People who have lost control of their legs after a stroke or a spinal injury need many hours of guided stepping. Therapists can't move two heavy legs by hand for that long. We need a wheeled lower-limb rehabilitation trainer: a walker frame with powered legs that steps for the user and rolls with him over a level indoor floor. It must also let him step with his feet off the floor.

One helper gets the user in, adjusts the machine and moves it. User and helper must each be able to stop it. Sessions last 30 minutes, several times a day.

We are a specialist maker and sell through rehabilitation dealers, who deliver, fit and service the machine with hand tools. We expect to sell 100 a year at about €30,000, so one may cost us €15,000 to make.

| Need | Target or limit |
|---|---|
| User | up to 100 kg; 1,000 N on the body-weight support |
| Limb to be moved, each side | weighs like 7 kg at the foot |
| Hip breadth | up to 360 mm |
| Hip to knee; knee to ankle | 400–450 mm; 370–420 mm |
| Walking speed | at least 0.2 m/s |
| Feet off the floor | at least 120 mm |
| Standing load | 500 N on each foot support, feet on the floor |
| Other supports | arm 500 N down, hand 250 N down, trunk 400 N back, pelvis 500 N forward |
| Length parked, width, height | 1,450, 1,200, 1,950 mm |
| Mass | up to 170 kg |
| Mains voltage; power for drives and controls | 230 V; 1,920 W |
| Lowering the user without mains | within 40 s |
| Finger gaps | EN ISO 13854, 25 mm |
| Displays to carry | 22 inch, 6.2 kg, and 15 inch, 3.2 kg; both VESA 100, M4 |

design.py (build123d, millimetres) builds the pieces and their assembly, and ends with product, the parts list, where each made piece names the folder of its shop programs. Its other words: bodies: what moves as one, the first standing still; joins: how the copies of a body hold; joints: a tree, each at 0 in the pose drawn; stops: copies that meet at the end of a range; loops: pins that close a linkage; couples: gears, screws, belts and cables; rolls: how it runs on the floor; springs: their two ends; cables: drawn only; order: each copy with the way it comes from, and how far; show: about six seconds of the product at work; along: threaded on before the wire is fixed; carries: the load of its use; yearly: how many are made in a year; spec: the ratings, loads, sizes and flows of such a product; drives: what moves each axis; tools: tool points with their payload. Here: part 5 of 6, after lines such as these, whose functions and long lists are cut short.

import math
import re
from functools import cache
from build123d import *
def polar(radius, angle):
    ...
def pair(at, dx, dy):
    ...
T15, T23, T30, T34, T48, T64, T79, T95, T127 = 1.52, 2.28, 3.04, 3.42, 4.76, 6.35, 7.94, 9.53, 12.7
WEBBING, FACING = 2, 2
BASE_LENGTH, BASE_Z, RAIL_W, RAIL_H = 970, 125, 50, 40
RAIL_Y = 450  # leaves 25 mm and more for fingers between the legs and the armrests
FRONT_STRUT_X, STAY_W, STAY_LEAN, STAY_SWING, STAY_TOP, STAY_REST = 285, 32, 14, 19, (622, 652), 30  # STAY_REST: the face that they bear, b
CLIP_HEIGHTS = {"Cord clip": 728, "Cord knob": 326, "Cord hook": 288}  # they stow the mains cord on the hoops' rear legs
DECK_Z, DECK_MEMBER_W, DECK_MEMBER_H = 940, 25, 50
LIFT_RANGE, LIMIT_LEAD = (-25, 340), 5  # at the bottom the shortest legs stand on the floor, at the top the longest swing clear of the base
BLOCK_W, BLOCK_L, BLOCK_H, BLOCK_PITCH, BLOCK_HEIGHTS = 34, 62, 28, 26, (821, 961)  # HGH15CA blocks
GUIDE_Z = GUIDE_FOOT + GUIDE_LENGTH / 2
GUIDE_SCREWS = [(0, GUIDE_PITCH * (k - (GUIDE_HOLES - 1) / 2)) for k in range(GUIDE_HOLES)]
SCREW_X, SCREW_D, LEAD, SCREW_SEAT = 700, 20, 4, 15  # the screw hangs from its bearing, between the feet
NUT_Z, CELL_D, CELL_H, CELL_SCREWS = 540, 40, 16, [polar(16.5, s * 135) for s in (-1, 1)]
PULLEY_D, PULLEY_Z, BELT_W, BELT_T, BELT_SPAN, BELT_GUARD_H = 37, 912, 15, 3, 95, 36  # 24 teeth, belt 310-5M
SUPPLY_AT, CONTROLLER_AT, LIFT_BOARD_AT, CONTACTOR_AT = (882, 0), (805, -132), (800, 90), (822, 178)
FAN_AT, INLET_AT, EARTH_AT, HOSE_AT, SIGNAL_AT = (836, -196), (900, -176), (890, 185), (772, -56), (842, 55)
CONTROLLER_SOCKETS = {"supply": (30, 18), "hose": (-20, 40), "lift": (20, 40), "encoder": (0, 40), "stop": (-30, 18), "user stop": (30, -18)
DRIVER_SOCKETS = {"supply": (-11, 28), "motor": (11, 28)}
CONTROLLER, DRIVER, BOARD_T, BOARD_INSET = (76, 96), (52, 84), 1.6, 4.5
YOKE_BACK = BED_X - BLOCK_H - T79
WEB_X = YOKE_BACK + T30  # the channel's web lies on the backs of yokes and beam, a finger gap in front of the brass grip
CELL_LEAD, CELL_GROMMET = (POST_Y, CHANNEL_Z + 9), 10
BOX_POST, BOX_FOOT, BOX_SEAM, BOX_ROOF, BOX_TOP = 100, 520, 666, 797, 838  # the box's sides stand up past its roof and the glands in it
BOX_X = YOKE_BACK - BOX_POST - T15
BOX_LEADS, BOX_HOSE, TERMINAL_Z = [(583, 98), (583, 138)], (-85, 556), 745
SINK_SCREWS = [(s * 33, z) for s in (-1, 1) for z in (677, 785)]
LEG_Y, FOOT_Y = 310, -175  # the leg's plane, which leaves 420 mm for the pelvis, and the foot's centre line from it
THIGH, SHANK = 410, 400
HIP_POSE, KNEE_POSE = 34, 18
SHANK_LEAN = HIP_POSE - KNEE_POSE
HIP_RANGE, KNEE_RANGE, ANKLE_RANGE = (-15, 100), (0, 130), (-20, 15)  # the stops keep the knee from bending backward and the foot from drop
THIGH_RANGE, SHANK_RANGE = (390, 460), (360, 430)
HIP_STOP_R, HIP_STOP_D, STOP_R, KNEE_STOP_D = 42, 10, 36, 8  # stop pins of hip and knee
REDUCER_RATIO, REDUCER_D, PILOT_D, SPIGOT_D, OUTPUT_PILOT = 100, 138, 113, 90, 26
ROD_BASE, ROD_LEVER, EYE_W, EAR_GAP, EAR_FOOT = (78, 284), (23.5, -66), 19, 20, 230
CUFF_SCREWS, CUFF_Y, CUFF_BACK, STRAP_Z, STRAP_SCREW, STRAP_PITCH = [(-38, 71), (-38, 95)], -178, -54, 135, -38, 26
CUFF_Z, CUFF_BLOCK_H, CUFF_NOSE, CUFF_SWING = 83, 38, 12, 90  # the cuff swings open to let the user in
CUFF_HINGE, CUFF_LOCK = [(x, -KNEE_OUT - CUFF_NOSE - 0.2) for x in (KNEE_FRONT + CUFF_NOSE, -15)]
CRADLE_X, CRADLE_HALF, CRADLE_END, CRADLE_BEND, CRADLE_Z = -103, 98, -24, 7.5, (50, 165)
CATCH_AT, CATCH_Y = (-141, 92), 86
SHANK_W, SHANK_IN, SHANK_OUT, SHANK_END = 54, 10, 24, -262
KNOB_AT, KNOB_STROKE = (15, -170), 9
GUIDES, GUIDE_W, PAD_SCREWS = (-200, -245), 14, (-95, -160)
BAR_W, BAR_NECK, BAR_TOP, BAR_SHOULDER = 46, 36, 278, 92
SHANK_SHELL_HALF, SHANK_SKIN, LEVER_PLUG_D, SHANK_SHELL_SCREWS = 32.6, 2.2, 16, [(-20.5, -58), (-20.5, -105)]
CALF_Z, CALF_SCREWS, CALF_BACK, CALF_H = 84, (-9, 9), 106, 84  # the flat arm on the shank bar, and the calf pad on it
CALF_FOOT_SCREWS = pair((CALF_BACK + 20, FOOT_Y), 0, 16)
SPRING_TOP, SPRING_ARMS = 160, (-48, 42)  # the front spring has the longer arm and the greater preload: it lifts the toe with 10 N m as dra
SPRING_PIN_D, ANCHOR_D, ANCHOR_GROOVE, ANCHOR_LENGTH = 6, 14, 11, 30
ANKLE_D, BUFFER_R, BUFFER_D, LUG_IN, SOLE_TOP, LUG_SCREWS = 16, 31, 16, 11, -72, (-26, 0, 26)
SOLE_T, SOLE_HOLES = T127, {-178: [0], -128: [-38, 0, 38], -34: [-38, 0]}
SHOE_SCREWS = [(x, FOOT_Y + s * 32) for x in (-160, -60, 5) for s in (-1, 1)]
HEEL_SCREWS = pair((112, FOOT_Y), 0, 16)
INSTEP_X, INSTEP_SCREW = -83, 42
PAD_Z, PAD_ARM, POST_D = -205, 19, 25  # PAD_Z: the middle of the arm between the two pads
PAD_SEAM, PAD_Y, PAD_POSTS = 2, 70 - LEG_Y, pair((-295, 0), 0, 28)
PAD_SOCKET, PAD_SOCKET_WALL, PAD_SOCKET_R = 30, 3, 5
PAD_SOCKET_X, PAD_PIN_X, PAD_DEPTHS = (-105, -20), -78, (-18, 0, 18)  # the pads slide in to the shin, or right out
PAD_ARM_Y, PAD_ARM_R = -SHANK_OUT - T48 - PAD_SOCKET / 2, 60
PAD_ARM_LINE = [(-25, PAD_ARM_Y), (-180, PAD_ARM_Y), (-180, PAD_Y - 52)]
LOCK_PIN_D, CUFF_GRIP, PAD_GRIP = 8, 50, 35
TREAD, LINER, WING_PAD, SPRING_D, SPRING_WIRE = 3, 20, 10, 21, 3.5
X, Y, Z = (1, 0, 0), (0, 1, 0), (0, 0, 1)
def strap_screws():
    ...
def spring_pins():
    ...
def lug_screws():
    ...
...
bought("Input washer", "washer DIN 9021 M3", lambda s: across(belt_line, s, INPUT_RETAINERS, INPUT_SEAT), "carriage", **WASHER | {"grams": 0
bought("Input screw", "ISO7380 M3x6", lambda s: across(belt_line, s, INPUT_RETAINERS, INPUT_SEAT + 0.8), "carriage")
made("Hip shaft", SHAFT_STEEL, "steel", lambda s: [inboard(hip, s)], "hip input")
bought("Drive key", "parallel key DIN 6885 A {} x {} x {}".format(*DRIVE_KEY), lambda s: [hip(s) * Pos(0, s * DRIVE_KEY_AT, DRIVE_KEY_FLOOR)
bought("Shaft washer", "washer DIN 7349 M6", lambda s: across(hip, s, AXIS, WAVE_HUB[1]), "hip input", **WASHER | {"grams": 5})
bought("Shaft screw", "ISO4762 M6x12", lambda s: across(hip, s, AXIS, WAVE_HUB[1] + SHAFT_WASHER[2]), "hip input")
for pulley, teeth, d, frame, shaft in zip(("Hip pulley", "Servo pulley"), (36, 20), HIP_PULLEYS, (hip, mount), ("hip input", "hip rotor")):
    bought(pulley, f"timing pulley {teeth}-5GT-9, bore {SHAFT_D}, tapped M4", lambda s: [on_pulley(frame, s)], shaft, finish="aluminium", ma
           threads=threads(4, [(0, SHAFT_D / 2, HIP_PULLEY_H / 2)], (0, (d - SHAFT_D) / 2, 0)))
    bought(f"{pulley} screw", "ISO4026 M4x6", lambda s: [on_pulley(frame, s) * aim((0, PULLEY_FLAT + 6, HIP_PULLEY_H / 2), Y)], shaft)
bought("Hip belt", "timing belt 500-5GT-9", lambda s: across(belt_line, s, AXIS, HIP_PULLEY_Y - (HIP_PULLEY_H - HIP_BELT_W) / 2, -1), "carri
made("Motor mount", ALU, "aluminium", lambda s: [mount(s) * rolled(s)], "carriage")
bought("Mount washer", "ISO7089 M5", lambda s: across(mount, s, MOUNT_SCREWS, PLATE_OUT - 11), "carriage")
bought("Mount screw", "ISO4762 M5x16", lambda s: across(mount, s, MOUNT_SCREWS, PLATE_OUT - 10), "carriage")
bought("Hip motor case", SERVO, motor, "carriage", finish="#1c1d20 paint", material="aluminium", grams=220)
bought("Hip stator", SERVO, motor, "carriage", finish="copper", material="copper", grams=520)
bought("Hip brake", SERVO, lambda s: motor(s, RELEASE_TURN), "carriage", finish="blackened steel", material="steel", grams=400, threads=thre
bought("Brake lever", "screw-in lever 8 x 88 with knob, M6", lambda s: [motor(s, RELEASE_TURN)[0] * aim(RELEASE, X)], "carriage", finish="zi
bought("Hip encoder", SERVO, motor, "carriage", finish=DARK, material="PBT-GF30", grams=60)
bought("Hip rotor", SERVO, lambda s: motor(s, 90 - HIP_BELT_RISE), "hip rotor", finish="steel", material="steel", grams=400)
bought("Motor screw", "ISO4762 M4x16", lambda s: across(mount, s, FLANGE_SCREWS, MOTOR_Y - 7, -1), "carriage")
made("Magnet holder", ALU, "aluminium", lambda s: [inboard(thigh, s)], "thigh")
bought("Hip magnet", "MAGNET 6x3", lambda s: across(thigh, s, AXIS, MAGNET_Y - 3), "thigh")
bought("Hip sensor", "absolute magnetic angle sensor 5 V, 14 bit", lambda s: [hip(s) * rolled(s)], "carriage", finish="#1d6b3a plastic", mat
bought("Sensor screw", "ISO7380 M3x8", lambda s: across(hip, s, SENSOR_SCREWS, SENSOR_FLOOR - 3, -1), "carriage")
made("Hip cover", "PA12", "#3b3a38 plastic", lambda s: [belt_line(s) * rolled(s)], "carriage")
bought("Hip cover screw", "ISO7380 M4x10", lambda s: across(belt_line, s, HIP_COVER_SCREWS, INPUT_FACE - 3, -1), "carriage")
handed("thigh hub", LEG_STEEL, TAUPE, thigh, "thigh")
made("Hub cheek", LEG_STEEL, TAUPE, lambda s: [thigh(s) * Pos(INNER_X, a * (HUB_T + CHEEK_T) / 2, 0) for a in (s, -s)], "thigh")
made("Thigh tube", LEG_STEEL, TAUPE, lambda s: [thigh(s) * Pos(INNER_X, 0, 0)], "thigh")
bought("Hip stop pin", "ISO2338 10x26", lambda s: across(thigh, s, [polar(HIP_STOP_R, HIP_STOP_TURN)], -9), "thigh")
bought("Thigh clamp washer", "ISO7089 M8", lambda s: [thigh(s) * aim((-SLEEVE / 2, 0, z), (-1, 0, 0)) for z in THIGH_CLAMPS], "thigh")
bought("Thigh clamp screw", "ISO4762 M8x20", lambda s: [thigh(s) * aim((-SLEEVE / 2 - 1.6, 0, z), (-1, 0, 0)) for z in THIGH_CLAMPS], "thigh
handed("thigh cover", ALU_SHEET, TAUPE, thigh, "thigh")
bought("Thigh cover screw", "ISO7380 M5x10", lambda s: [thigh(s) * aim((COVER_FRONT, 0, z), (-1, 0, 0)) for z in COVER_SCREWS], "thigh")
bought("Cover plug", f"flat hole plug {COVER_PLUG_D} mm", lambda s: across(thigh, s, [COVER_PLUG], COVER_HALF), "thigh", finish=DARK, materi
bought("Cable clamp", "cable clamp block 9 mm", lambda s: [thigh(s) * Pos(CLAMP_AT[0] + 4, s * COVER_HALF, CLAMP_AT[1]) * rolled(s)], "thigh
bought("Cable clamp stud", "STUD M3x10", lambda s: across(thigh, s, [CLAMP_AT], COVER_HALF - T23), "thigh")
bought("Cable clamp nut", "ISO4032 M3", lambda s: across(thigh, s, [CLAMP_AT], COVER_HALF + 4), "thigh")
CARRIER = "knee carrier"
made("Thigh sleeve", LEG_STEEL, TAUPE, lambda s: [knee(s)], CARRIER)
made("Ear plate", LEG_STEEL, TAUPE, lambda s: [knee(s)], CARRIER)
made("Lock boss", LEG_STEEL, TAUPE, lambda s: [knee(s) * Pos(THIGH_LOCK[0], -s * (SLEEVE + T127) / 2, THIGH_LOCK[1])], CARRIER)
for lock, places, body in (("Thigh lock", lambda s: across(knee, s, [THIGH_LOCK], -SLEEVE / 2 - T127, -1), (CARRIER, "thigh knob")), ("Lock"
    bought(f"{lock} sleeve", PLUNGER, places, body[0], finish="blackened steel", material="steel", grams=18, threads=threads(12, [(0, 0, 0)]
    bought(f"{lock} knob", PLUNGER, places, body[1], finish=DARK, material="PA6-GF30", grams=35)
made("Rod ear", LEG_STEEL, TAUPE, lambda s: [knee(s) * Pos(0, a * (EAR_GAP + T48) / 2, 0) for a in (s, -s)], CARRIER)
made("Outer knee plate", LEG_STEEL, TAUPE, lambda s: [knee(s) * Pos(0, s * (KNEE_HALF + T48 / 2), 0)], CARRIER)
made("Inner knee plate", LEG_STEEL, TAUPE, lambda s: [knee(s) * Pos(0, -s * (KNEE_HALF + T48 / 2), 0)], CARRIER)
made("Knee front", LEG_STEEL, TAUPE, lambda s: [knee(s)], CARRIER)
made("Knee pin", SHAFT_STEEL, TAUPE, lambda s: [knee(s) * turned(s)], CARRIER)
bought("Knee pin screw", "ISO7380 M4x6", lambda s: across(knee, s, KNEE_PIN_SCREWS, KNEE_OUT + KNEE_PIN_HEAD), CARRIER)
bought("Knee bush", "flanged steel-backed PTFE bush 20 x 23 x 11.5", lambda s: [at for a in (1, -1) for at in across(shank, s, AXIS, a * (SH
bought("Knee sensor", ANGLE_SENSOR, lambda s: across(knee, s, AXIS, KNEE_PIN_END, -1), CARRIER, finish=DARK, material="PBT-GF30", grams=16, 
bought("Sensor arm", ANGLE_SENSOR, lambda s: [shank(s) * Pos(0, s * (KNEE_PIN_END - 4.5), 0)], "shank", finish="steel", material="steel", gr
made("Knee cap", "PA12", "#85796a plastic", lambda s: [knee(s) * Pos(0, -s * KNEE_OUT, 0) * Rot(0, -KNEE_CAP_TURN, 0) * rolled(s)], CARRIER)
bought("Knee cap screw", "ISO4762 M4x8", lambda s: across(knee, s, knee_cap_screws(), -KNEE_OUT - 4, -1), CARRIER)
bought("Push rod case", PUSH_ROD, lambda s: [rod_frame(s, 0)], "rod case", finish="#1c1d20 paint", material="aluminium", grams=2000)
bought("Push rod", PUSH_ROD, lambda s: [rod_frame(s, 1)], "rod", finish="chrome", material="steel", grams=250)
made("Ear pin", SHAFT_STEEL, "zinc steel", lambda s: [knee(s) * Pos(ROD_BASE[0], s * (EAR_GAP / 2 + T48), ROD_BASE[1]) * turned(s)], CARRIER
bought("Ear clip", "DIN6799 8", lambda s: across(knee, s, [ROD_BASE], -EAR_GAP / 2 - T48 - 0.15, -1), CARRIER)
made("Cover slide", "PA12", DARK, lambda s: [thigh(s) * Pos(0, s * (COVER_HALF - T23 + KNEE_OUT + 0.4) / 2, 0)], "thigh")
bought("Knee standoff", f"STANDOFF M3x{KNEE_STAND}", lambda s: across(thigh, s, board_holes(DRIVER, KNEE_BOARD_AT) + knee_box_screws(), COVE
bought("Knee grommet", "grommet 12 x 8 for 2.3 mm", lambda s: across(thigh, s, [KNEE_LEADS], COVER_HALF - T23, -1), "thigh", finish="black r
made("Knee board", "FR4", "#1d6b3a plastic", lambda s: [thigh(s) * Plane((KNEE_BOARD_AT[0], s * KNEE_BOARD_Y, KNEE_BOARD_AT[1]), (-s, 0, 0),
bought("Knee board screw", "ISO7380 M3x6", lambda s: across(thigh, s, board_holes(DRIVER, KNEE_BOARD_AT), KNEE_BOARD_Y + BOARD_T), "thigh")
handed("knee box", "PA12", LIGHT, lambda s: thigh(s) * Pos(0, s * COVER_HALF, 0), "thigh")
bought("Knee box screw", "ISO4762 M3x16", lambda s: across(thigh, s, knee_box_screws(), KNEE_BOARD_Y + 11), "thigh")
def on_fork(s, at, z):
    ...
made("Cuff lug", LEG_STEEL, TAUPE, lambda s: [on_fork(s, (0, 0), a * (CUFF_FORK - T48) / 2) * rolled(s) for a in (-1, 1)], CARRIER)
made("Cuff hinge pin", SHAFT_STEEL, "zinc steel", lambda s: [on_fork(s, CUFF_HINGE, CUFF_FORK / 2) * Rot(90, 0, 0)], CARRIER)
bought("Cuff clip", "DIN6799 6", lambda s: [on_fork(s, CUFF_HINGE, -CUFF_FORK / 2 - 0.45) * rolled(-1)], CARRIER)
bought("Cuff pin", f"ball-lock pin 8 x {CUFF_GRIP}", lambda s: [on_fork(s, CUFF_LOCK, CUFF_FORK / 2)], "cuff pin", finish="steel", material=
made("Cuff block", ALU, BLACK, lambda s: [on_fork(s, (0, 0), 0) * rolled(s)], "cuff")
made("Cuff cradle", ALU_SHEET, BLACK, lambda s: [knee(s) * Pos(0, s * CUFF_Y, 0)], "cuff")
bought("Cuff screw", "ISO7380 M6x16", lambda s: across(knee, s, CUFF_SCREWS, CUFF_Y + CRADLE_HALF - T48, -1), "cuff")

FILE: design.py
made("Thigh cuff", "foam", "#948a7c plastic", lambda s: [knee(s) * Pos(0, s * CUFF_Y, 0)], "cuff")
made("Cuff liner", "foam", DARK, lambda s: [knee(s) * Pos(CRADLE_X + T48, s * CUFF_Y, sum(CRADLE_Z) / 2)], "cuff")
made("Wing pad", "foam", DARK, lambda s: [knee(s) * Pos(0, s * (CUFF_Y + a * (CRADLE_HALF - T48 - WING_PAD / 2)), 0) for a in (-1, 1)], "cuff")
for tape in ("Thigh strap", "Thigh tab"):
    made(tape, "fabric", "black fabric", lambda s: [knee(s) * Pos(0, s * CUFF_Y, STRAP_Z) * rolled(s)], "cuff")
made("Strap plate", SHEET, "zinc steel", lambda s: [knee(s) * Pos(STRAP_SCREW, s * (CUFF_Y + a * (CRADLE_HALF + WEBBING + T15 / 2)), STRAP_Z) for a in (-1, 1)], "cuff")
bought("Strap screw", "ISO7380 M4x8", lambda s: [at for a in (-1, 1) for at in across(knee, s, strap_screws(), CUFF_Y + a * (CRADLE_HALF + WEBBING + T15), a)], "cuff")
bought("Cuff catch", "strap catch 38 mm, self-adhesive", lambda s: [knee(s) * Pos(CATCH_AT[0], s * (CUFF_Y + CATCH_Y), CATCH_AT[1]) * Rot(0, -HIP_POSE, 0) * Pos(0, 0, -13) * turned(s)], "cuff", finish=DARK, material="ABS", grams=18)

# Shanks
handed("outer shank plate", ALU, "#75695a paint", shank, "shank")
handed("inner shank plate", ALU, "#75695a paint", shank, "shank")
handed("shank shell", "PA12", "#7d7062 plastic", shank, "shank")
bought("Shank shell screw", "ISO7380 M4x16", lambda s: across(shank, s, SHANK_SHELL_SCREWS, SHANK_SHELL_HALF - 3), "shank")
made("Shank guide", STEEL, "zinc steel", lambda s: [shank(s)], "shank")
bought("Shank screw", "ISO4762 M6x40", lambda s: across(shank, s, [(0, z) for z in GUIDES], SHANK_OUT - 7), "shank")
bought("Knee stop pin", "ISO2338 8x40", lambda s: across(shank, s, [(0, -STOP_R)], -SHANK_IN - 1.5, -1), "shank")
made("Lever pin", SHAFT_STEEL, "zinc steel", lambda s: [shank(s) * Pos(ROD_LEVER[0], s * (SHANK_OUT - 3), ROD_LEVER[1]) * turned(s)], "shank")
bought("Lever clip", "DIN6799 8", lambda s: across(shank, s, [ROD_LEVER], -SHANK_OUT - 0.15, -1), "shank")
bought("Lever plug", f"flat hole plug {LEVER_PLUG_D} mm", lambda s: across(shank, s, [ROD_LEVER], SHANK_SHELL_HALF), "shank", finish="#7d7062 plastic", material="HDPE", grams=1)
made("Pad bracket", LEG_STEEL, "#75695a paint", lambda s: [pads(s) * Pos(0, -s * (SHANK_OUT + T48 / 2), 0)], "shank")
made("Pad socket", LEG_STEEL, "#75695a paint", lambda s: [pads(s) * Pos(0, s * PAD_ARM_Y, PAD_Z)], "shank")
made("Socket liner", "PA12", DARK, lambda s: [pads(s) * Pos(0, s * PAD_ARM_Y, PAD_Z)], "shank")
bought("Bracket screw", "ISO7380 M8x16", lambda s: across(shank, s, [(0, z) for z in PAD_SCREWS], -SHANK_OUT - T48, -1), "shank")
bought("Pad pin", f"ball-lock pin 8 x {PAD_GRIP}", lambda s: [pads(s) * Pos(PAD_PIN_X, s * PAD_ARM_Y, PAD_Z + PAD_SOCKET / 2)], "pad pin", finish="steel", material="stainless steel 304", grams=25)
made("Pad arm", LEG_STEEL, BLACK, lambda s: [pads(s) * Pos(0, 0, PAD_Z) * rolled(s)], "pads")
bought("Pad arm plug", "tube plug 19 x 19", lambda s: [pads(s) * Plane((x, s * y, PAD_Z), Z, side).location for (x, y), side in zip(PAD_ARM_LINE[::2], (X, (0, -s, 0)))], "pads", finish=DARK, material="HDPE", grams=3)
made("Pad post", STEEL, BLACK, lambda s: [pads(s) * Pos(x, s * (PAD_Y + y), PAD_Z) for x, y in PAD_POSTS], "pads")
made("Pad plate", STEEL, BLACK, lambda s: [pads(s) * Pos(0, s * PAD_Y, PAD_Z + a * (PAD_ARM + T23) / 2) for a in (1, -1)], "pads")
handed("knee pad", "foam", "#c2b6a2 plastic", lambda s: pads(0) * Pos(0, 0, PAD_Z + PAD_ARM / 2 + T23), "pads")
handed("shin pad", "foam", "#a29380 plastic", lambda s: pads(0) * Pos(0, 0, PAD_Z - PAD_ARM / 2 - T23) * rolled(-1), "pads")
made("Shank bar", ALU, "#75695a paint", lambda s: [ankle(s)], "shank bar")
made("Calf arm", ALU, "#a5a59c paint", lambda s: [ankle(s) * Pos(0, 0, CALF_Z) * rolled(s)], "shank bar")
bought("Calf arm screw", "ISO4762 M5x30", lambda s: across(ankle, s, [(x, CALF_Z) for x in CALF_SCREWS], SHANK_IN - 0.1), "shank bar")
made("Calf bracket", LEG_STEEL, "#55565a paint", lambda s: [ankle(s) * Pos(0, s * FOOT_Y, CALF_Z + T95 / 2)], "shank bar")
bought("Calf screw", "ISO7380 M5x12", lambda s: [ankle(s) * Pos(x, s * y, CALF_Z + T95 / 2 + T30) for x, y in CALF_FOOT_SCREWS], "shank bar")

made("Calf pad", "foam", DARK, lambda s: [AT["Calf bracket"][s > 0]], "shank bar")
made("Spring anchor", SHAFT_STEEL, "zinc steel", lambda s: [ankle(s) * Pos(a * BAR_W / 2, 0, SPRING_TOP) * Rot(0, 0, -90 * a) for a in (-1, 1)], "shank bar")
bought("Spring screw", "ISO7380 M8x45", lambda s: [ankle(s) * aim((a * (BAR_W / 2 + ANCHOR_LENGTH), 0, SPRING_TOP), (a, 0, 0)) for a in (-1, 1)], "shank bar")
bought("Buffer pin", "ISO2338 10x45", lambda s: across(ankle, s, [(0, BUFFER_R)], -22.5), "shank bar")
bought("Ankle buffer", "polyurethane sleeve 9.7 x 16 x 11, 95 Shore A", lambda s: [at for a in (-1, 1) for at in across(ankle, s, [(0, BUFFER_R)], a * LUG_IN, a)], "shank bar", finish="black rubber", material="rubber", grams=2)
made("Ankle pin", PIN_STEEL, "zinc steel", lambda s: [ankle(s) * Pos(0, s * (LUG_IN + T127), 0) * turned(s)], "shank bar")
bought("Ankle clip", "DIN6799 12", lambda s: across(ankle, s, AXIS, -LUG_IN - T127 - 0.15, -1), "shank bar")

# Feet
SOLE = SOLE_TOP - SOLE_T


def on_foot(s, spots, z, up=1):
    return [foot(s) * at for at in upright([(x, s * y) for x, y in spots], z, up)]


made("Ankle lug", ALU, "#75695a paint", lambda s: [foot(s) * Pos(0, a * (LUG_IN + T127 / 2), 0) for a in (s, -s)], "foot")
bought("Ankle bush", "flanged steel-backed PTFE bush 16 x 18 x 12", lambda s: [at for a in (1, -1) for at in across(foot, s, AXIS, a * LUG_IN, -a)], "foot", finish="steel", material="steel", grams=6)
bought("Spring pin", "ISO2338 6x45", lambda s: across(foot, s, spring_pins(), -22.5), "foot")
ANKLE_SPRINGS = ("Ankle spring", "Heel spring")
for name, (low, high) in zip(ANKLE_SPRINGS, ankle_springs()):
    made(name, "spring steel", "steel", lambda s: [ankle(s) * aim(low - (high - low).normalized() * SPRING_PIN_D / 2, high - low)], "foot")
made("Footplate", ALU, "#c9c6b8 paint", lambda s: [foot(s) * Pos(0, 0, SOLE + SOLE_T / 2) * rolled(s)], "foot")
bought("Lug screw", "ISO7380 M6x25", lambda s: on_foot(s, lug_screws(), SOLE, -1), "foot")
made("Outsole", "rubber", "#c9c6b8 plastic", lambda s: [foot(s) * Pos(0, s * FOOT_Y, SOLE)], "foot")
made("Shoe", "PA12", DARK, lambda s: [foot(s) * Pos(0, s * FOOT_Y, SOLE_TOP)], "foot")
bought("Shoe screw", "ISO7380 M5x10", lambda s: on_foot(s, SHOE_SCREWS, SOLE_TOP + 3), "foot")
made("Tread", "rubber", "#55565a plastic", lambda s: [foot(s) * Pos(0, s * FOOT_Y, SOLE_TOP + 3)], "foot")
made("Heel cup", "PA12", "#9b9b94 plastic", lambda s: [foot(s) * Pos(0, s * FOOT_Y, SOLE_TOP)], "foot")
bought("Heel screw", "ISO7380 M5x16", lambda s: on_foot(s, HEEL_SCREWS, SOLE_TOP + 5), "foot")
made("Heel pad", "foam", DARK, lambda s: [foot(s) * Pos(0, s * FOOT_Y, SOLE_TOP)], "foot")
for tape in ("Instep strap", "Instep tab"):
    made(tape, "fabric", "black fabric", lambda s: [foot(s) * Pos(INSTEP_X, s * FOOT_Y, SOLE) * turned(s)], "foot")
bought("Instep washer", "washer DIN 9021 M5", lambda s: on_foot(s, pair((INSTEP_X, FOOT_Y), 0, INSTEP_SCREW), SOLE - WEBBING, -1), "foot", **WASHER)
bought("Instep screw", "ISO7380 M5x10", lambda s: on_foot(s, pair((INSTEP_X, FOOT_Y), 0, INSTEP_SCREW), SOLE - WEBBING - 1.2, -1), "foot")


def copies(name, piece=None):
    """All copies of a piece; a standard part is drawn from its name."""
    piece = make_standard(PIECES[name]["bought"]) if piece is None else piece
    return [place * piece for place in AT[name]]


# ---------------------------------------------------------------- joins

def named(name, s=0):
    """The names of a piece's copies: all, or those of one side."""
    if name not in AT:
        return [f"{hand.title()} {name}-1" for hand, side in SIDES.items() if s in (0, side)]
    names = [f"{name}-{k + 1}" for k in range(len(AT[name]))]
    half = len(names) // 2
    return names if not s else names[:half] if s < 0 else names[half:]


def one(name, s=0):
    return named(name, s)[0]


def joined(how, piece, *others):
    """Joins each copy to the copy of each other piece that is its own or on its side."""
    joins = []
    for other in others:
        a, b = named(piece), named(other)
        most = max(len(a), len(b))
        joins += [[a[k * len(a) // most], b[k * len(b) // most], how] for k in range(most)]
    return joins


# MIG fillet welds; TIG on the thin sheet. All screws of carriage, legs and pulleys are set with thread locker, and each strap closes on its tab by hook and loop: neither is listed
WELDS = {"Corner block": ["Base rail", "Hoop"], "Mast": ["Base rail", "Hoop", "Head member", "Rail bed", "Deck member", "Mast doubler", "Mast band"], "Rail bed": ["Rail stop"], "Base rail": ["Strut lug", "Rear strut", "Strut gusset"],
         "Rear member": ["Member tongue"], "Mast foot": ["Foot ramp"], "Rear strut": ["Park mark"], "Shelf brace": ["Head member", "Shelf rim"],
         "Hoop": ["Rear strut", "Armrest socket", "Socket gusset"], "Armrest socket": ["Socket gusset"], "Deck member": ["Deck", "Crush sleeve", "Lead loop"], "Head member": ["Shelf rim", "Screen rib"], "Screen plate": ["Screen rib"],
         "Cross beam": ["Carriage channel", "Beam end", "Saddle boss", "Spine"], "Carriage channel": ["Yoke", "Nut beam", "Nut post"], "Nut post": ["Nut plate"], "Grip arm": ["bolster plate", "Handle"], "Back plate": ["Spine", "Back tab"], "Saddle arm": ["Saddle flange", "Saddle plate"],
         "thigh hub": ["Thigh tube", "Hub cheek"], "Thigh tube": ["Hub cheek"], "Thigh sleeve": ["Ear plate", "Lock boss", "Outer knee plate", "Inner knee plate"], "Ear plate": ["Rod ear"], "Knee front": ["Outer knee plate", "Inner knee plate"],
         "Cuff lug": ["Inner knee plate"], "Pad socket": ["Pad bracket"], "Pad arm": ["Pad plate"]}
PRESSED = {"Mast plug": ["Mast"], "Member plug": ["Deck member"], "Strut plug": ["Rear strut"], "Rear plug": ["Rear member"], "Strut stop pin": ["Front strut"], "Armrest plug": ["Armrest"], "Deck": ["Deck standoff", "Deck nut", "Fan nut"],
           "Beam dowel": ["Beam end"], "Grip arm plug": ["Grip arm"], "Handle plug": ["Handle"], "Pad arm plug": ["Pad arm"],
           "Lift bearing outer": ["Screw foot"], "Lift bearing inner": ["Lead screw"], "Cap dowel": ["hip plate"], "Hip shaft": ["Hip bearing inner"], "Hip bearing outer": ["Input cover"], "Nut pin": ["Nut plate"], "Hip stop pin": ["thigh hub"],
           "Knee stop pin": ["inner shank plate"], "thigh cover": ["Cable clamp stud", "Knee standoff"], "Buffer pin": ["Shank bar"], "Ankle buffer": ["Buffer pin"],
           "Ankle bush": ["Ankle lug"], "Spring pin": ["Ankle lug"], "Sensor arm": ["Knee stop pin"]}
GLUED = {"Strut facing": ["Front strut"], "Screen glass": ["Screen"], "Monitor glass": ["Monitor"], "Top panel": ["Housing"], "Shelf socket": ["Shelf plate"], "Back plate": ["Back pad", "Spine pad"], "Bolster": ["bolster plate"], "Magnet holder": ["thigh hub", "Hip magnet"],
         "Cuff cradle": ["Thigh cuff", "Cuff liner", "Wing pad"], "Saddle": ["Saddle plate"], "Socket liner": ["Pad socket"], "Lift fuse": ["Deck"], "Lowering relay": ["Lift driver"],
         "Window plug": ["Carriage channel"], "Cuff catch": ["Thigh cuff"], "Tread": ["Shoe"], "Heel pad": ["Heel cup"], "Calf pad": ["Calf bracket"], "Cover slide": ["thigh cover"], "Outsole": ["Footplate"]}
JOINS = [join for how, table in (("weld", WELDS), ("press", PRESSED), ("glue", GLUED)) for piece, others in table.items() for join in joined(how, piece, *others)]
JOINS += [["Handset-1", "Shelf plate-1", "rests"], ["Load cell-1", "Lift nut-1", "rests"]] + joined("snap", "Cover plug", "thigh cover") + joined("snap", "Rail plug", "Base rail") + joined("snap", "Lever plug", "shank shell")
JOINS += [["Armrest pad-1", "Armrest-1", "glue"], ["Long armrest pad-1", "Armrest-2", "glue"]]
JOINS += [[one(brace), one(tube, s), "weld"] for brace, s in (("Mast foot", -1), ("Mast heel", -1), ("Mast gusset", 1)) for tube in ("Mast", "Base rail")]
for s in SIDES.values():
    JOINS += [["Cross member-1", one("Base rail", s), "weld"], ["Cross member-1", one("Mast", s), "weld"], [one("Member tongue", s), named("Corner block", s)[1], "weld"]]
    JOINS += [[gusset, named(strut, s)[-1], "weld"] for gusset, strut in zip(named("Strut gusset", s), ("Strut lug", "Rear strut"))]
    JOINS += [[post, plate, "weld"] for post in named("Pad post", s) for plate in named("Pad plate", s)]
    JOINS += [[one(pad, s), plate, "glue"] for pad, plate in zip(("knee pad", "shin pad"), named("Pad plate", s))]
    JOINS += [[ring, one(plate, s), "press"] for ring, plate in zip(named("Knee bush", s), ("outer shank plate", "inner shank plate"))]
    JOINS += [[yoke, end, how] for name, how in (("Block plate", "weld"), ("Yoke plug", "press")) for yoke, end in zip(named("Yoke"), named(name, s))] + [["Yoke-2", one("Spine", s), "weld"]]
    JOINS += [[yoke, one("Beam end", s), "weld"] for yoke in named("Yoke")]


# ---------------------------------------------------------------- joints and drives

def from_pose(limits, pose):
    return [limit - pose for limit in limits]


def joint(name, kind, on, moves, at, axis, limits=None, **more):
    return {"name": name, "type": kind, "on": on, "moves": moves, "at": list(at), "axis": list(axis), **({"range": list(limits)} if limits else {}), **more}


def rod_line(bend):
    """From the push rod's eye to its base, at that bend of the knee."""
    return Vector(ROD_BASE) - Vector(ROD_LEVER).rotate(Axis.Z, bend)


ROD_SWINGS = [rod_line(bend).get_signed_angle(rod_line(KNEE_POSE), Vector(Z)) for bend in range(KNEE_RANGE[0], KNEE_RANGE[1] + 1, 2)]
PULL = {"cuff": CUFF_GRIP + 6, "pad": PAD_GRIP + 6}  # until the lock pins are out
PAD_RANGE = (-PAD_DEPTHS[-1] - 1.5, PAD_ARM_LINE[0][0] - PAD_SOCKET_X[0] + 10)
# The user boards with the legs upright and the soles on the floor, and walks the frame along with the saddle taking part of his weight. The lift sets the hips' height for his legs, and hoists him for stepping in the air.
# The box lies behind the calves: the controller lets a shank swing back 70 degrees from plumb at most. In case it fails, the push rod's end switch stops the knee at 55 degrees; with 15 at the hip's rear stop that makes the same 70.
STAYS_OUT = {f"{hand} stay": STAY_SWING for hand in SIDES}
RAISED = STAYS_OUT | {"lift": LIFT_RANGE[1]}
JOINTS = [joint("lift", "slide", "frame", "carriage", (SCREW_X, 0, NUT_Z), Z, LIFT_RANGE, after=STAYS_OUT), joint("lift screw", "hinge", "frame", "lift screw", (SCREW_X, 0, PULLEY_Z), Z),
          joint("lift motor", "hinge", "frame", "lift motor shaft", (*MOTOR_AT, PULLEY_Z), Z)]
STOPS = [{"joint": "lift", "at": LIFT_RANGE[0], "between": ["Safety nut-1", "End washer-1"]}, {"joint": "lift", "at": LIFT_RANGE[1], "between": ["Nut post-1", "Screw foot-1"]}]
COUPLES = [{"follows": "lift screw", "drive": "lift", "ratio": -360 / LEAD, "between": ["Lead screw-1", "Lift nut-1"], "unit": True},
           {"follows": "lift motor", "drive": "lift screw", "between": ["Motor pulley-1", "Screw pulley-1"], "belt": "Lift belt-1"}]
DRIVES = [{"joint": "lift", "by": ["Lift motor-1", "Lift motor shaft-1"], "rated": 2100, "peak": 3300, "speed": 12}]
LOOPS, SPRINGS, TOOLS = [], [], []
for hand, s in SIDES.items():
    base, eye = rod_ends(s)
    hip_range, knee_range, thigh_range, shank_range = from_pose(HIP_RANGE, HIP_POSE), from_pose(KNEE_RANGE, KNEE_POSE), from_pose(THIGH_RANGE, THIGH), from_pose(SHANK_RANGE, SHANK)
    ankle_range = from_pose(ANKLE_RANGE, -SHANK_LEAN)
    JOINTS += [
        joint(f"{hand} stay", "hinge", "frame", f"{hand} stay", stay(s).position, (-s, 0, 0), (0, STAY_SWING)),
        joint(f"{hand} hip", "hinge", "carriage", f"{hand} thigh", hip(s).position, Y, hip_range, after=RAISED),
        joint(f"{hand} hip input", "hinge", "carriage", f"{hand} hip input", hip(s).position, Y),
        joint(f"{hand} hip rotor", "hinge", "carriage", f"{hand} hip rotor", motor(s)[0].position, Y),
        joint(f"{hand} thigh length", "slide", f"{hand} thigh", f"{hand} {CARRIER}", knee(s).position, way(thigh(s), 0, 0, -1), thigh_range, holds_by=[one("Thigh lock knob", s), one("Thigh tube", s)], after=STAYS_OUT | {f"{hand} thigh knob": KNOB_STROKE}),
        joint(f"{hand} thigh knob", "slide", f"{hand} {CARRIER}", f"{hand} thigh knob", AT["Thigh lock knob"][s > 0].position, (0, -s, 0), (0, KNOB_STROKE)),
        joint(f"{hand} knee", "hinge", f"{hand} {CARRIER}", f"{hand} shank", knee(s).position, (0, -1, 0), knee_range, after=RAISED | {f"{hand} hip": 70 - HIP_POSE}),
        joint(f"{hand} rod swing", "hinge", f"{hand} {CARRIER}", f"{hand} rod case", base, Y, (math.floor(10 * min(ROD_SWINGS)) / 10, math.ceil(10 * max(ROD_SWINGS)) / 10)),
        joint(f"{hand} rod stroke", "slide", f"{hand} rod case", f"{hand} rod", eye, (eye - base).normalized(), [rod_line(bend).length - rod_line(KNEE_POSE).length for bend in KNEE_RANGE[::-1]]),
        joint(f"{hand} shank length", "slide", f"{hand} shank", f"{hand} shank bar", ankle(s).position, way(shank(s), 0, 0, -1), shank_range, holds_by=[one("Lock knob", s), one("Shank bar", s)], after={f"{hand} knob": KNOB_STROKE}),
        joint(f"{hand} knob", "slide", f"{hand} shank", f"{hand} knob", AT["Lock knob"][s > 0].position, (0, s, 0), (0, KNOB_STROKE)),
        joint(f"{hand} cuff pin", "slide", f"{hand} {CARRIER}", f"{hand} cuff pin", AT["Cuff pin"][s > 0].position, way(knee(s), *Z), (0, PULL["cuff"]), comes_out=True),
        joint(f"{hand} cuff", "hinge", f"{hand} {CARRIER}", f"{hand} cuff", on_fork(s, CUFF_HINGE, 0).position, way(knee(s), 0, 0, -s), (0, CUFF_SWING), holds_by=[one("Cuff pin", s), one("Cuff block", s)], after={f"{hand} cuff pin": PULL["cuff"]}),
        joint(f"{hand} pad pin", "slide", f"{hand} shank", f"{hand} pad pin", AT["Pad pin"][s > 0].position, Z, (0, PULL["pad"]), comes_out=True),
        joint(f"{hand} pad depth", "slide", f"{hand} shank", f"{hand} pads", AT["Pad socket"][s > 0].position, (-1, 0, 0), PAD_RANGE, comes_out=True, holds_by=[one("Pad pin", s), one("Pad arm", s)], after={f"{hand} pad pin": PULL["pad"]}),
        joint(f"{hand} ankle", "hinge", f"{hand} shank bar", f"{hand} foot", ankle(s).position, Y, ankle_range, after=RAISED)]
    for end, (caster_x, _) in SWIVELS.items():
        wheel = AT[f"{end} caster wheel"][s > 0]
        JOINTS += [joint(f"{hand} {end.lower()} swivel", "hinge", "frame", f"{hand} {end.lower()} fork", (caster_x, s * RAIL_Y, BASE_Z), Z),
                   joint(f"{hand} {end.lower()} wheel", "hinge", f"{hand} {end.lower()} fork", f"{hand} {end.lower()} wheel", wheel.position, way(wheel, *Y))]
    for name, limits, ends in (("hip", hip_range, [("Hip stop pin", 0, "hip cap")] * 2), ("knee", knee_range, [("Knee stop pin", 0, "Inner knee plate")] * 2), ("ankle", ankle_range, [("Ankle buffer", 1, "Ankle lug")] * 2),
                               ("thigh length", thigh_range, [("Thigh clamp screw", 1, "Thigh sleeve"), ("Thigh clamp screw", 0, "Thigh sleeve")]), ("shank length", shank_range, [("Shank guide", 0, "Shank bar")] * 2),
                               ("cuff", (0, CUFF_SWING), [("Cuff block", 0, "Inner knee plate")] * 2), ("pad depth", PAD_RANGE, [("Pad arm", 0, "Socket liner")]),
                               ("stay", (0, STAY_SWING), [("Strut stop pin", 0, "Strut lug")] * 2), ("cuff pin", [0], [("Cuff lug", 1, "Cuff pin")]), ("pad pin", [0], [("Pad socket", 0, "Pad pin")])):
        STOPS += [{"joint": f"{hand} {name}", "at": at, "between": [named(pin, s)[k], one(slot, s)]} for at, (pin, k, slot) in zip(limits, ends)]
    COUPLES += [{"follows": f"{hand} hip input", "drive": f"{hand} hip", "ratio": -REDUCER_RATIO, "between": [one("Reducer input", s), one("Reducer output", s)], "unit": True},
                {"follows": f"{hand} hip rotor", "drive": f"{hand} hip input", "between": [one("Servo pulley", s), one("Hip pulley", s)], "belt": one("Hip belt", s)}]
    LOOPS.append({"between": [f"{hand} rod", f"{hand} shank"], "at": list(eye), "axis": list(Y)})
    DRIVES += [{"joint": f"{hand} hip", "by": [one("Hip stator", s), one("Hip rotor", s)], "rated": 160, "peak": 260, "speed": 100, "brake": True},
               {"joint": f"{hand} knee", "by": [one("Push rod case", s), one("Push rod", s)], "rated": 68, "peak": 77, "speed": 90, "brake": True}]  # torques on the 23 mm arm at full bend, speed on the 70 mm arm in the middle; there the load cell holds the rod to the same torque
    SPRINGS += [{"copy": one(name, s), "from": [f"{hand} foot", list(spot(at, 0, 0, 0))], "to": [f"{hand} shank bar", list(spot(at, 0, 0, SPRING_LENGTH))]} for name in ANKLE_SPRINGS for at in [AT[name][s > 0]]]
    TOOLS.append({"on": one("Footplate", s), "at": list(spot(foot(s), INSTEP_X, s * FOOT_Y, SOLE_TOP)), "payload_kg": 7})


# ---------------------------------------------------------------- order of assembly

UP, DOWN, FRONT, REAR = Z, (0, 0, -1), (-1, 0, 0), X


def put(names, side=None, travel=60, **more):
    """One step. side: where the copies come from."""
    return [{"put": list(names), **({"from": list(side), "travel": travel} if side is not None else {}), **more}]


def driven(name, s=0, travel=60, side=1, past=None):
    """Steps that bring screws, nuts and plugs in along their own axes; past: a move across."""
    ways = {}
    for copy in named(name, s):
        ways.setdefault(tuple(round(v * side, 6) + 0 for v in way(AT[name][int(copy.split("-")[-1]) - 1], *Z)), []).append(copy)
    return [step for axis, names in ways.items() for step in (put(names, path=[list(Vector(axis) * travel), list(past)]) if past else put(names, axis, travel))]


def each(names, s=0):
    return [copy for name in names for copy in named(name, s)]


def group(name, steps, side=None, travel=60, **more):
    return [{"group": name, "steps": steps}, *put(["@" + name], side, travel, **more)]


def frame_steps():
    """The masts' portal is welded first, and its rail beds are milled while it still lies flat."""
    member = put(["Deck member-1"]) + put(named("Crush sleeve"), REAR, 30)
    steps = put(["Cross member-1"]) + put(named("Mast"), UP) + group("deck member", member, REAR)
    for name in ("Mast doubler", "Mast band", "Head member", "Rail bed", "Rail stop"):
        steps += put(named(name), FRONT, 80)
    for name, side in (("Base rail", DOWN), ("Corner block", UP), ("Mast gusset", UP), ("Mast foot", UP), ("Foot ramp", UP), ("Mast heel", UP), ("Strut lug", UP), ("Member tongue", DOWN), ("Rear member", DOWN), ("Lead loop", UP)):
        steps += put(named(name), side)
    for s in SIDES.values():
        steps += put(named("Rear strut", s), UP) + put(each(["Hoop", "Park mark"], s), (0, s, 0))
    for name, side in (("Strut gusset", UP), ("Armrest socket", UP), ("Socket gusset", REAR), ("Deck", DOWN), ("Shelf brace", REAR), ("Shelf rim", REAR), ("Screen rib", UP), ("Screen plate", FRONT)):
        steps += put(named(name), side, 80)
    for name in ("Mast plug", "Member plug", "Strut plug", "Rear plug", "Rail plug", "Deck nut", "Fan nut"):
        steps += driven(name, travel=20)
    for end in SWIVELS:
        steps += put(each([f"{end} caster stem", f"{end} caster fork", f"{end} caster wheel"]), DOWN, 40)
    return steps + put(each(CLIP_HEIGHTS), FRONT) + driven("Clip screw") + driven("Deck standoff", travel=20, side=-1)


def lift_steps():
    screw = put(["Lead screw-1", "Lift nut-1", "Safety nut-1"]) + driven("End washer") + driven("End screw") + put(["Load cell-1"], UP, 620)
    screw += put(["Screw pulley-1"], UP, 230) + driven("Screw pulley screw", travel=20) + put(["Screw spacer-1"], UP, 210)
    foot = put(["Screw foot-1"]) + put(["Lift bearing outer-1", "Lift bearing inner-1"], UP, 30) + driven("Retainer washer", travel=20) + driven("Retainer screw", travel=20)
    screw += group("screw foot", foot, UP, 200) + driven("Screw nut", travel=160) + put(["Lift grip-1"], UP, 80) + driven("Grip screw", travel=20)
    steps = group("lead screw", screw, FRONT, 120) + driven("Foot bolt", past=(0, 0, 150))
    steps += put(["Lift motor-1", "Lift motor shaft-1"], UP) + driven("Lift motor screw") + put(["Motor pulley-1"], DOWN, 30) + driven("Motor pulley screw", travel=20) + put(["Lift belt-1"], in_place="wound")
    steps += put(["Belt guard-1"], path=[[0, 0, -45], [60, 0, 0]]) + driven("Guard screw")
    for s in SIDES.values():
        blocks, screws = named("Linear block", s), named("Rail screw", s)
        covered = [screw for screw, (_, z) in zip(screws, GUIDE_SCREWS) if any(abs(GUIDE_Z + z - height) < BLOCK_L / 2 + 5 for height in BLOCK_HEIGHTS)]
        steps += put(named("Guide rail", s) + blocks, FRONT) + put([screw for screw in screws if screw not in covered], FRONT, 30)
        steps += put(covered, FRONT, 30, aside={block: [0, 0, BLOCK_L] for block in blocks})
    return steps


def carriage_steps():
    steps = put(["Carriage channel-1"]) + put(["Cross beam-1"], UP, 180)
    steps += [step for s in SIDES.values() for step in put(named("Beam end", s), (0, s, 0))]
    steps += put(each(["Yoke", "Nut beam"]), FRONT) + put(named("Block plate"), REAR) + put(named("Nut post"), REAR) + put(["Nut plate-1"], DOWN) + put(["Saddle boss-1"], FRONT)
    steps += put(named("Spine"), FRONT, 100) + put(["Back plate-1"], FRONT) + put(named("Back tab"), FRONT) + driven("Beam dowel", travel=25) + driven("Yoke plug", travel=20)
    steps += put(named("Window plug"), REAR, 20) + driven("Cell grommet", travel=20) + put(["Terminal block-1"], FRONT, 100) + driven("Terminal screw") + driven("Box gland") + driven("Box gland nut", travel=20)
    for hand, s in SIDES.items():
        steps += put(named("back shell", s), (0, s, 0)) + driven("Shell screw", s) + hip_steps(hand, s)
    return group("carriage", steps, FRONT, 800) + driven("Block screw", travel=30) + [step for s in SIDES.values() for step in driven("Cell screw", s, 100, past=(100, s * 100, 0))] + driven("Nut pin", travel=90, side=-1)


def guard_steps():
    steps = put(["Guard strip-1"], UP, 600) + driven("Strip screw", travel=20) + put(["Screw guard-1"], path=[[0, 0, -90], [100, 0, 0]]) + driven("Guard side screw", travel=20, past=(0, 0, 150))
    return steps + put(["Guard cap-1"], DOWN, 30) + driven("Guard cap screw", travel=20) + put(["Home switch-1"], path=[[0, 0, 55], [0, 60, 0], [0, 0, 150], [300, 0, 0]]) + driven("Switch screw", past=(0, 0, 150))


def foot_steps(hand, s):
    out, inward = (0, s, 0), (0, -s, 0)
    lugs, bushes = named("Ankle lug", s), named("Ankle bush", s)
    steps = put(named("Footplate", s))
    for k, side in enumerate((inward, out)):
        steps += group(f"{hand} lug {k + 1}", put([lugs[k]]) + put([bushes[k]], side, 20), UP)
    steps += driven("Lug screw", s) + put(named("Heel cup", s), UP) + driven("Heel screw", s, 110) + put(named("Heel pad", s), FRONT) + put(named("Instep tab", s), FRONT, 220) + put(named("Instep strap", s), FRONT, 220)
    steps += group(f"{hand} shoe", put(named("Shoe", s)) + put(named("Tread", s), UP), FRONT, 260) + driven("Shoe screw", s)
    return steps + driven("Instep washer", s) + driven("Instep screw", s) + put(named("Outsole", s), DOWN) + put(named("Spring pin", s), out)


def shank_steps(hand, s):
    out, inward = (0, s, 0), (0, -s, 0)
    outer, inner = named("Knee bush", s)
    steps = put(named("inner shank plate", s)) + put([inner], inward) + put(named("Shank guide", s), out) + put(named("Shank bar", s), out) + put(named("outer shank plate", s), out) + put([outer], out)
    steps += driven("Shank screw", s) + group(f"{hand} foot", foot_steps(hand, s), way(shank(s), *DOWN), 100) + put(named("Ankle pin", s), out) + put(named("Ankle clip", s), FRONT, 20)
    steps += put(named("Buffer pin", s), out) + driven("Ankle buffer", s, 20) + put(named("Spring anchor", s), path=[list(way(shank(s), 0, 0, -40)), [0, s * 60, 0]]) + driven("Spring screw", s, 60)
    steps += [step for spring, side in zip(each(ANKLE_SPRINGS, s), (FRONT, REAR)) for step in put([spring], way(shank(s), *side), 40)]
    up = way(shank(s), *UP)
    steps += put(named("Calf arm", s), inward, 20) + driven("Calf arm screw", s) + put(named("Calf bracket", s), up) + driven("Calf screw", s) + put(named("Calf pad", s), up, 120)
    return steps + put(named("shank shell", s), up, 410) + driven("Shank shell screw", s) + put(each(["Lock sleeve", "Lock knob"], s), out)


def leg_steps(hand, s):
    out, inward, back, down = (0, s, 0), (0, -s, 0), way(thigh(s), *REAR), way(thigh(s), *DOWN)
    cheeks = named("Hub cheek", s)
    steps = put(named("thigh hub", s)) + put(cheeks[:1], out) + put(cheeks[1:], inward) + put(named("Thigh tube", s), down, 160)
    steps += put(each(["Hip stop pin", "Magnet holder"], s), out) + driven("Hip magnet", s, 20)
    carrier = put(named("Thigh sleeve", s)) + put(named("Ear plate", s), back) + put(named("Rod ear", s), back) + put(named("Outer knee plate", s), out) + put(named("Inner knee plate", s), inward)
    carrier += put(named("Knee front", s), -back) + put(each(["Cuff lug", "Lock boss"], s), inward)
    steps += group(f"{hand} knee carrier", carrier, down, 220) + driven("Thigh clamp washer", s) + driven("Thigh clamp screw", s) + put(each(["Thigh lock sleeve", "Thigh lock knob"], s), inward)
    steps += group(f"{hand} shank", shank_steps(hand, s), way(shank(s), *DOWN), 200) + put(named("Knee pin", s), out, 90) + driven("Knee pin screw", s, 20) + put(named("Knee stop pin", s), inward)
    steps += put(each(["Knee sensor", "Sensor arm"], s), inward, 30) + put(named("Knee cap", s), inward) + driven("Knee cap screw", s)
    steps += put(each(["Push rod case", "Push rod"], s), back, 100) + put(each(["Ear pin", "Lever pin"], s), out) + put(each(["Ear clip", "Lever clip"], s), back, 20) + driven("Lever plug", s, 20)
    return steps + cuff_steps(hand, s) + pad_steps(hand, s)


def cuff_steps(hand, s):
    out, back, up = (0, s, 0), way(thigh(s), *REAR), way(thigh(s), *UP)
    cuff = put(named("Thigh cuff", s)) + put(named("Cuff cradle", s), back, 100) + put(named("Cuff liner", s), back, 100) + put(named("Cuff catch", s), out) + put(named("Cuff block", s), out)
    cuff += put(named("Wing pad", s), back, 100) + driven("Cuff screw", s, 30)
    cuff += put(named("Thigh tab", s), back, 100) + put(named("Thigh strap", s), back, 180) + put(named("Strap plate", s), up) + driven("Strap screw", s, 30)
    return group(f"{hand} cuff", cuff, (0, -s, 0), 100) + put(named("Cuff hinge pin", s), up) + put(named("Cuff clip", s), -back, 20) + put(named("Cuff pin", s), up)


def pad_steps(hand, s):
    inward, (upper, lower) = (0, -s, 0), named("Pad plate", s)
    bracket = put(named("Pad bracket", s)) + put(named("Pad socket", s), inward) + put(named("Socket liner", s), FRONT, 100)
    pad = put([lower]) + put(each(["Pad arm", "Pad post"], s), UP) + put([upper], UP) + driven("Pad arm plug", s, 20) + put(named("knee pad", s), UP) + put(named("shin pad", s), DOWN)
    return group(f"{hand} pad bracket", bracket, inward) + driven("Bracket screw", s, 30) + group(f"{hand} pads", pad, FRONT, 120) + put(named("Pad pin", s), UP, PULL["pad"])


def hip_steps(hand, s):
    out, inward = (0, s, 0), (0, -s, 0)
    lid = put(named("Input cover", s)) + put(each(["Hip bearing outer", "Hip bearing inner"], s), out, 30) + driven("Input washer", s, 20) + driven("Input screw", s, 20)
    lid += put(named("Hip shaft", s), out) + put(named("Drive key", s), UP, 20) + put(named("Hip pulley", s), inward, 20) + driven("Hip pulley screw", s, 40)
    servo = put(each(["Hip motor case", "Hip stator", "Hip brake", "Hip encoder", "Hip rotor"], s)) + put(named("Servo pulley", s), out, 30) + driven("Servo pulley screw", s, 30)
    drive = put(named("hip plate", s)) + put(named("Cap dowel", s), out) + put(each(["Reducer case", "Reducer output", "Reducer input"], s), inward) + group(f"{hand} input cover", lid, inward)
    drive += driven("Reducer screw", s) + driven("Shaft washer", s) + driven("Shaft screw", s) + put(named("Motor mount", s), inward) + driven("Mount washer", s, 30) + driven("Mount screw", s, 30)
    drive += group(f"{hand} servo", servo, inward) + driven("Motor screw", s, 30) + put(named("Hip belt", s), in_place="wound") + put(named("Hip cover", s), inward) + driven("Hip cover screw", s, 30)
    steps = group(f"{hand} hip drive", drive, path=[[0, s * 14, 0], [-360, 0, 0]]) + driven("Beam bolt", s) + group(f"{hand} leg", leg_steps(hand, s), out, 200) + driven("Hub screw", s)
    cap = put(named("hip cap", s)) + put(named("Hip sensor", s), inward, 20) + driven("Sensor screw", s, 20)
    steps += group(f"{hand} hip cap", cap, out) + driven("Cap screw", s, 80)
    cover = put(named("thigh cover", s)) + driven("Cable clamp stud", s, 20, -1) + driven("Knee standoff", s, 20, -1) + driven("Cover plug", s, 20) + put(named("Cover slide", s), inward, 20) + driven("Knee grommet", s, 20)
    cover += put(named("Knee board", s), out) + driven("Knee board screw", s) + put(named("knee box", s), out) + driven("Knee box screw", s)
    plate = put(named("bolster plate", s)) + put(named("Grip arm", s), DOWN) + put(named("Handle", s), UP) + driven("Grip arm plug", s, 14) + driven("Handle plug", s, 20)
    steps += group(f"{hand} thigh cover", cover, way(thigh(s), *FRONT), 160) + driven("Thigh cover screw", s, 20)
    return steps + put(named("Cable clamp", s), out, 20) + driven("Cable clamp nut", s, 20) + group(f"{hand} bolster plate", plate, UP, 80) + driven("Bolster screw", s, 30)


def electric_steps():
    steps = put(["Supply-1"], UP) + driven("Supply screw") + put(["Contactor-1"], UP) + driven("Contactor screw") + put(["Lift fuse-1"], UP) + put(["Fan-1", "Fan-2", "Mains inlet-1"], DOWN) + driven("Fan screw") + driven("Inlet screw")
    steps += put(["Battery-1"], DOWN) + driven("Battery screw")
    steps += driven("Earth stud") + driven("Earth washer") + driven("Earth nut") + driven("Deck gland") + driven("Deck gland nut") + driven("Deck grommet") + put(["Controller board-1"], UP, 160) + group("lift driver", put(["Lift driver-1"]) + put(["Lowering relay-1"], UP, 30), UP, 160) + driven("Deck board screw")
    housing = put(["Housing-1"]) + put(["Top panel-1"], UP) + put(["Stop switch-1", "Stop button-1"], UP) + put(["Lowering switch-1", "Lowering button-1"], UP) + driven("Stop nut", travel=180) + driven("Top grommet")
    steps += group("housing", housing, UP, 180) + driven("Housing screw", travel=20)
    cover = put(["Upper box cover-1"]) + put(["Heat sink-1"], FRONT) + put(named("Servo driver"), REAR, 130) + driven("Driver screw") + driven("Roof gland") + driven("Roof gland nut", travel=20)
    steps += [step for post in named("Box post") for step in put([post], path=[[-120, 0, 0], [0, 0, -380]])] + put(["Lower box cover-1"], FRONT, 140) + group("box cover", cover, FRONT, 140) + driven("Box screw", travel=20) + driven("Brake lever")
    for hand, s in SIDES.items():
        arm = put(named("Steady arm", s)) + put(named("slider", s), (0, s, 0)) + driven("Slider screw", s)
        steps += group(f"{hand} steady", arm, path=[[0, -s * 20, 0], [-50, 0, 0]]) + driven("Steady screw", s, 20)
    return steps


def trim_steps():
    steps = put(["Left hood-1"], UP, 120) + put(["Right hood-1"], UP, 120) + driven("Hood screw", travel=100) + put(["Back pad-1"], FRONT) + put(["Spine pad-1"], REAR, 30) + put(["Chest strap-1"], in_place="threaded")
    saddle = put(["Saddle arm-1"]) + put(["Saddle flange-1"], REAR) + put(["Saddle plate-1"], UP) + put(["Saddle-1"], UP, 180)
    steps += group("saddle", saddle, path=[[-60, 0, 0], [0, 0, 12], [-140, 0, 0]]) + driven("Saddle bolt") + put(named("Belt half"), in_place="threaded") + put(["Buckle-1"], FRONT) + put(named("Bolster"), path=[[0, 0, 8], [45, 0, 0], [0, 0, 130]])
    steps += put(["User stop box-1", "User stop button-1"], path=[[0, -18, 0], [0, 0, 110]])
    for s in SIDES.values():
        steps += put(named("User stop screw", s), path=[[0, 0, 55], [0, s * 60, 0], [0, 0, 450]])
        arm = put(named("Armrest", s)) + driven("Armrest plug", s, 20) + (put(["Armrest pad-1"], REAR, 300) if s < 0 else put(["Long armrest pad-1"], UP))
        steps += group(f"armrest {s + 2}", arm, UP, 150)
        bar = put(named("Front strut", s)) + put(named("Strut facing", s), way(stay(s), 0, -s, 0))
        steps += group(f"stay {s + 2}", bar, way(stay(s), 0, s, 0), 80) + driven("Strut bolt", s) + driven("Strut nut", s, 20) + driven("Strut stop pin", s, 50, -1)
    steps += driven("Armrest washer") + driven("Armrest bolt") + driven("Armrest nut") + put(["Shelf plate-1"], DOWN) + driven("Shelf screw") + put(["Shelf socket-1"], DOWN) + put(["Handset-1"], UP)
    return steps + put(["Screen-1", "Screen glass-1"], FRONT) + put(["Monitor-1", "Monitor glass-1"], FRONT) + driven("Screen screw")


ORDER = frame_steps() + lift_steps() + carriage_steps() + guard_steps() + electric_steps() + trim_steps()


# ---------------------------------------------------------------- cables

RED, EARTH = "#b3201a plastic", "#7fa62a plastic"


def cable(d, *marks, finish="black rubber"):
    """Each mark: a body, a point and, where it matters, the cable's direction there."""
    points = [Vector(mark[1]) for mark in marks]
    slopes = [Vector(mark[2]) if len(mark) > 2 else (points[k + 1] - points[k]).normalized() + (points[k] - points[k - 1]).normalized() for k, mark in enumerate(marks)]
    return {"d": d, "finish": finish, "through": [[mark[0], [round(v, 1) for v in point], [round(v, 3) for v in slope.normalized()]] for mark, point, slope in zip(marks, points, slopes)]}


def fixed(*mark):
    return ("frame", *mark)


def riding(*mark):
    return ("carriage", *mark)


def at_controller(socket, side=UP):
    return fixed(Vector(*CONTROLLER_AT, UNDER_DECK + STAND + BOARD_T + 7) + CONTROLLER_SOCKETS[socket], side)


def at_lift_driver(socket, along=0, side=UP):
    return fixed(Vector(*LIFT_BOARD_AT, UNDER_DECK + STAND + BOARD_T + 9) + DRIVER_SOCKETS[socket] + (along, 0), side)


def in_hose(dx=0, dy=0):
    """From the deck's gland to the box's, off the hose's middle."""
    x, y, box_y, z = HOSE_AT[0] + dx, HOSE_AT[1] + dy, BOX_HOSE[0] + dy, BOX_HOSE[1] - dx
    return [fixed((x, y, UNDER_DECK - 24), DOWN), fixed((x + 26, box_y + 8, 720)), riding((x + 36, box_y, 600), (-0.1, 0, -1)), riding((752, box_y, 541 - dx), (-1, 0, 0.1)), riding((WEB_X + 24, box_y, z), FRONT)]


def through_hose(dx, dy):
    """On into the box, and up in front of the channel's web."""
    y, z = BOX_HOSE[0] + dy, BOX_HOSE[1] - dx
    return [fixed((HOSE_AT[0] + dx, HOSE_AT[1] + dy, DECK_Z + 12), DOWN), *in_hose(dx, dy), riding((WEB_X - 14, y, z), FRONT), riding((610, y, z), FRONT), riding((578 - dx, y, 590), UP)]


def to_terminal(y):
    return [riding((590, (BOX_HOSE[0] + y) / 2, 650)), riding((608, y, 712), UP), riding((YOKE_BACK - 22, y, TERMINAL_Z - 9), REAR)]


def to_user_stop():
    """Out of the box's roof, over the right hip motor, and forward under the bolster."""
    (x, y), lane = BOX_LEADS[1], LEG_Y - 84
    return [riding((584, -30, 640), Y), riding((596, 70, 675)), riding((x - 4, y - 4, 770), UP), riding((x - 4, y - 4, BOX_ROOF + 26), UP), riding((574, 150, 880), UP), riding((566, 180, 921), (-0.7, 1, 0.3)),
            riding((520, lane, 930), FRONT), riding((470, lane, 938), FRONT), riding((250, lane, 938), FRONT), riding((206, lane, 950), UP), riding(spot(STOP_BOX, -18, -18, 14), REAR)]


def from_load_cell():
    """Out through the guard's slot under the right nut post, into the box, and up to the right servo driver."""
    y, z = CELL_LEAD
    return [riding((SCREW_X + polar(CELL_D / 2, 140)[0], polar(CELL_D / 2, 140)[1], NUT_Z - 7), (-0.4, 1, 0)), riding((676, y - 5, NUT_Z - 4)), riding((665, y, z - 2), (-1, 0, 0.4)), riding((YOKE_BACK, y, z), FRONT), riding((620, y, z + 2), FRONT), riding((590, y, 590), UP),
            riding((614, y + 10, 690), UP), riding((BOX_X + T15 + 42, SINK_SCREWS[-1][0] + 16, DRIVER_Z - 28), FRONT)]
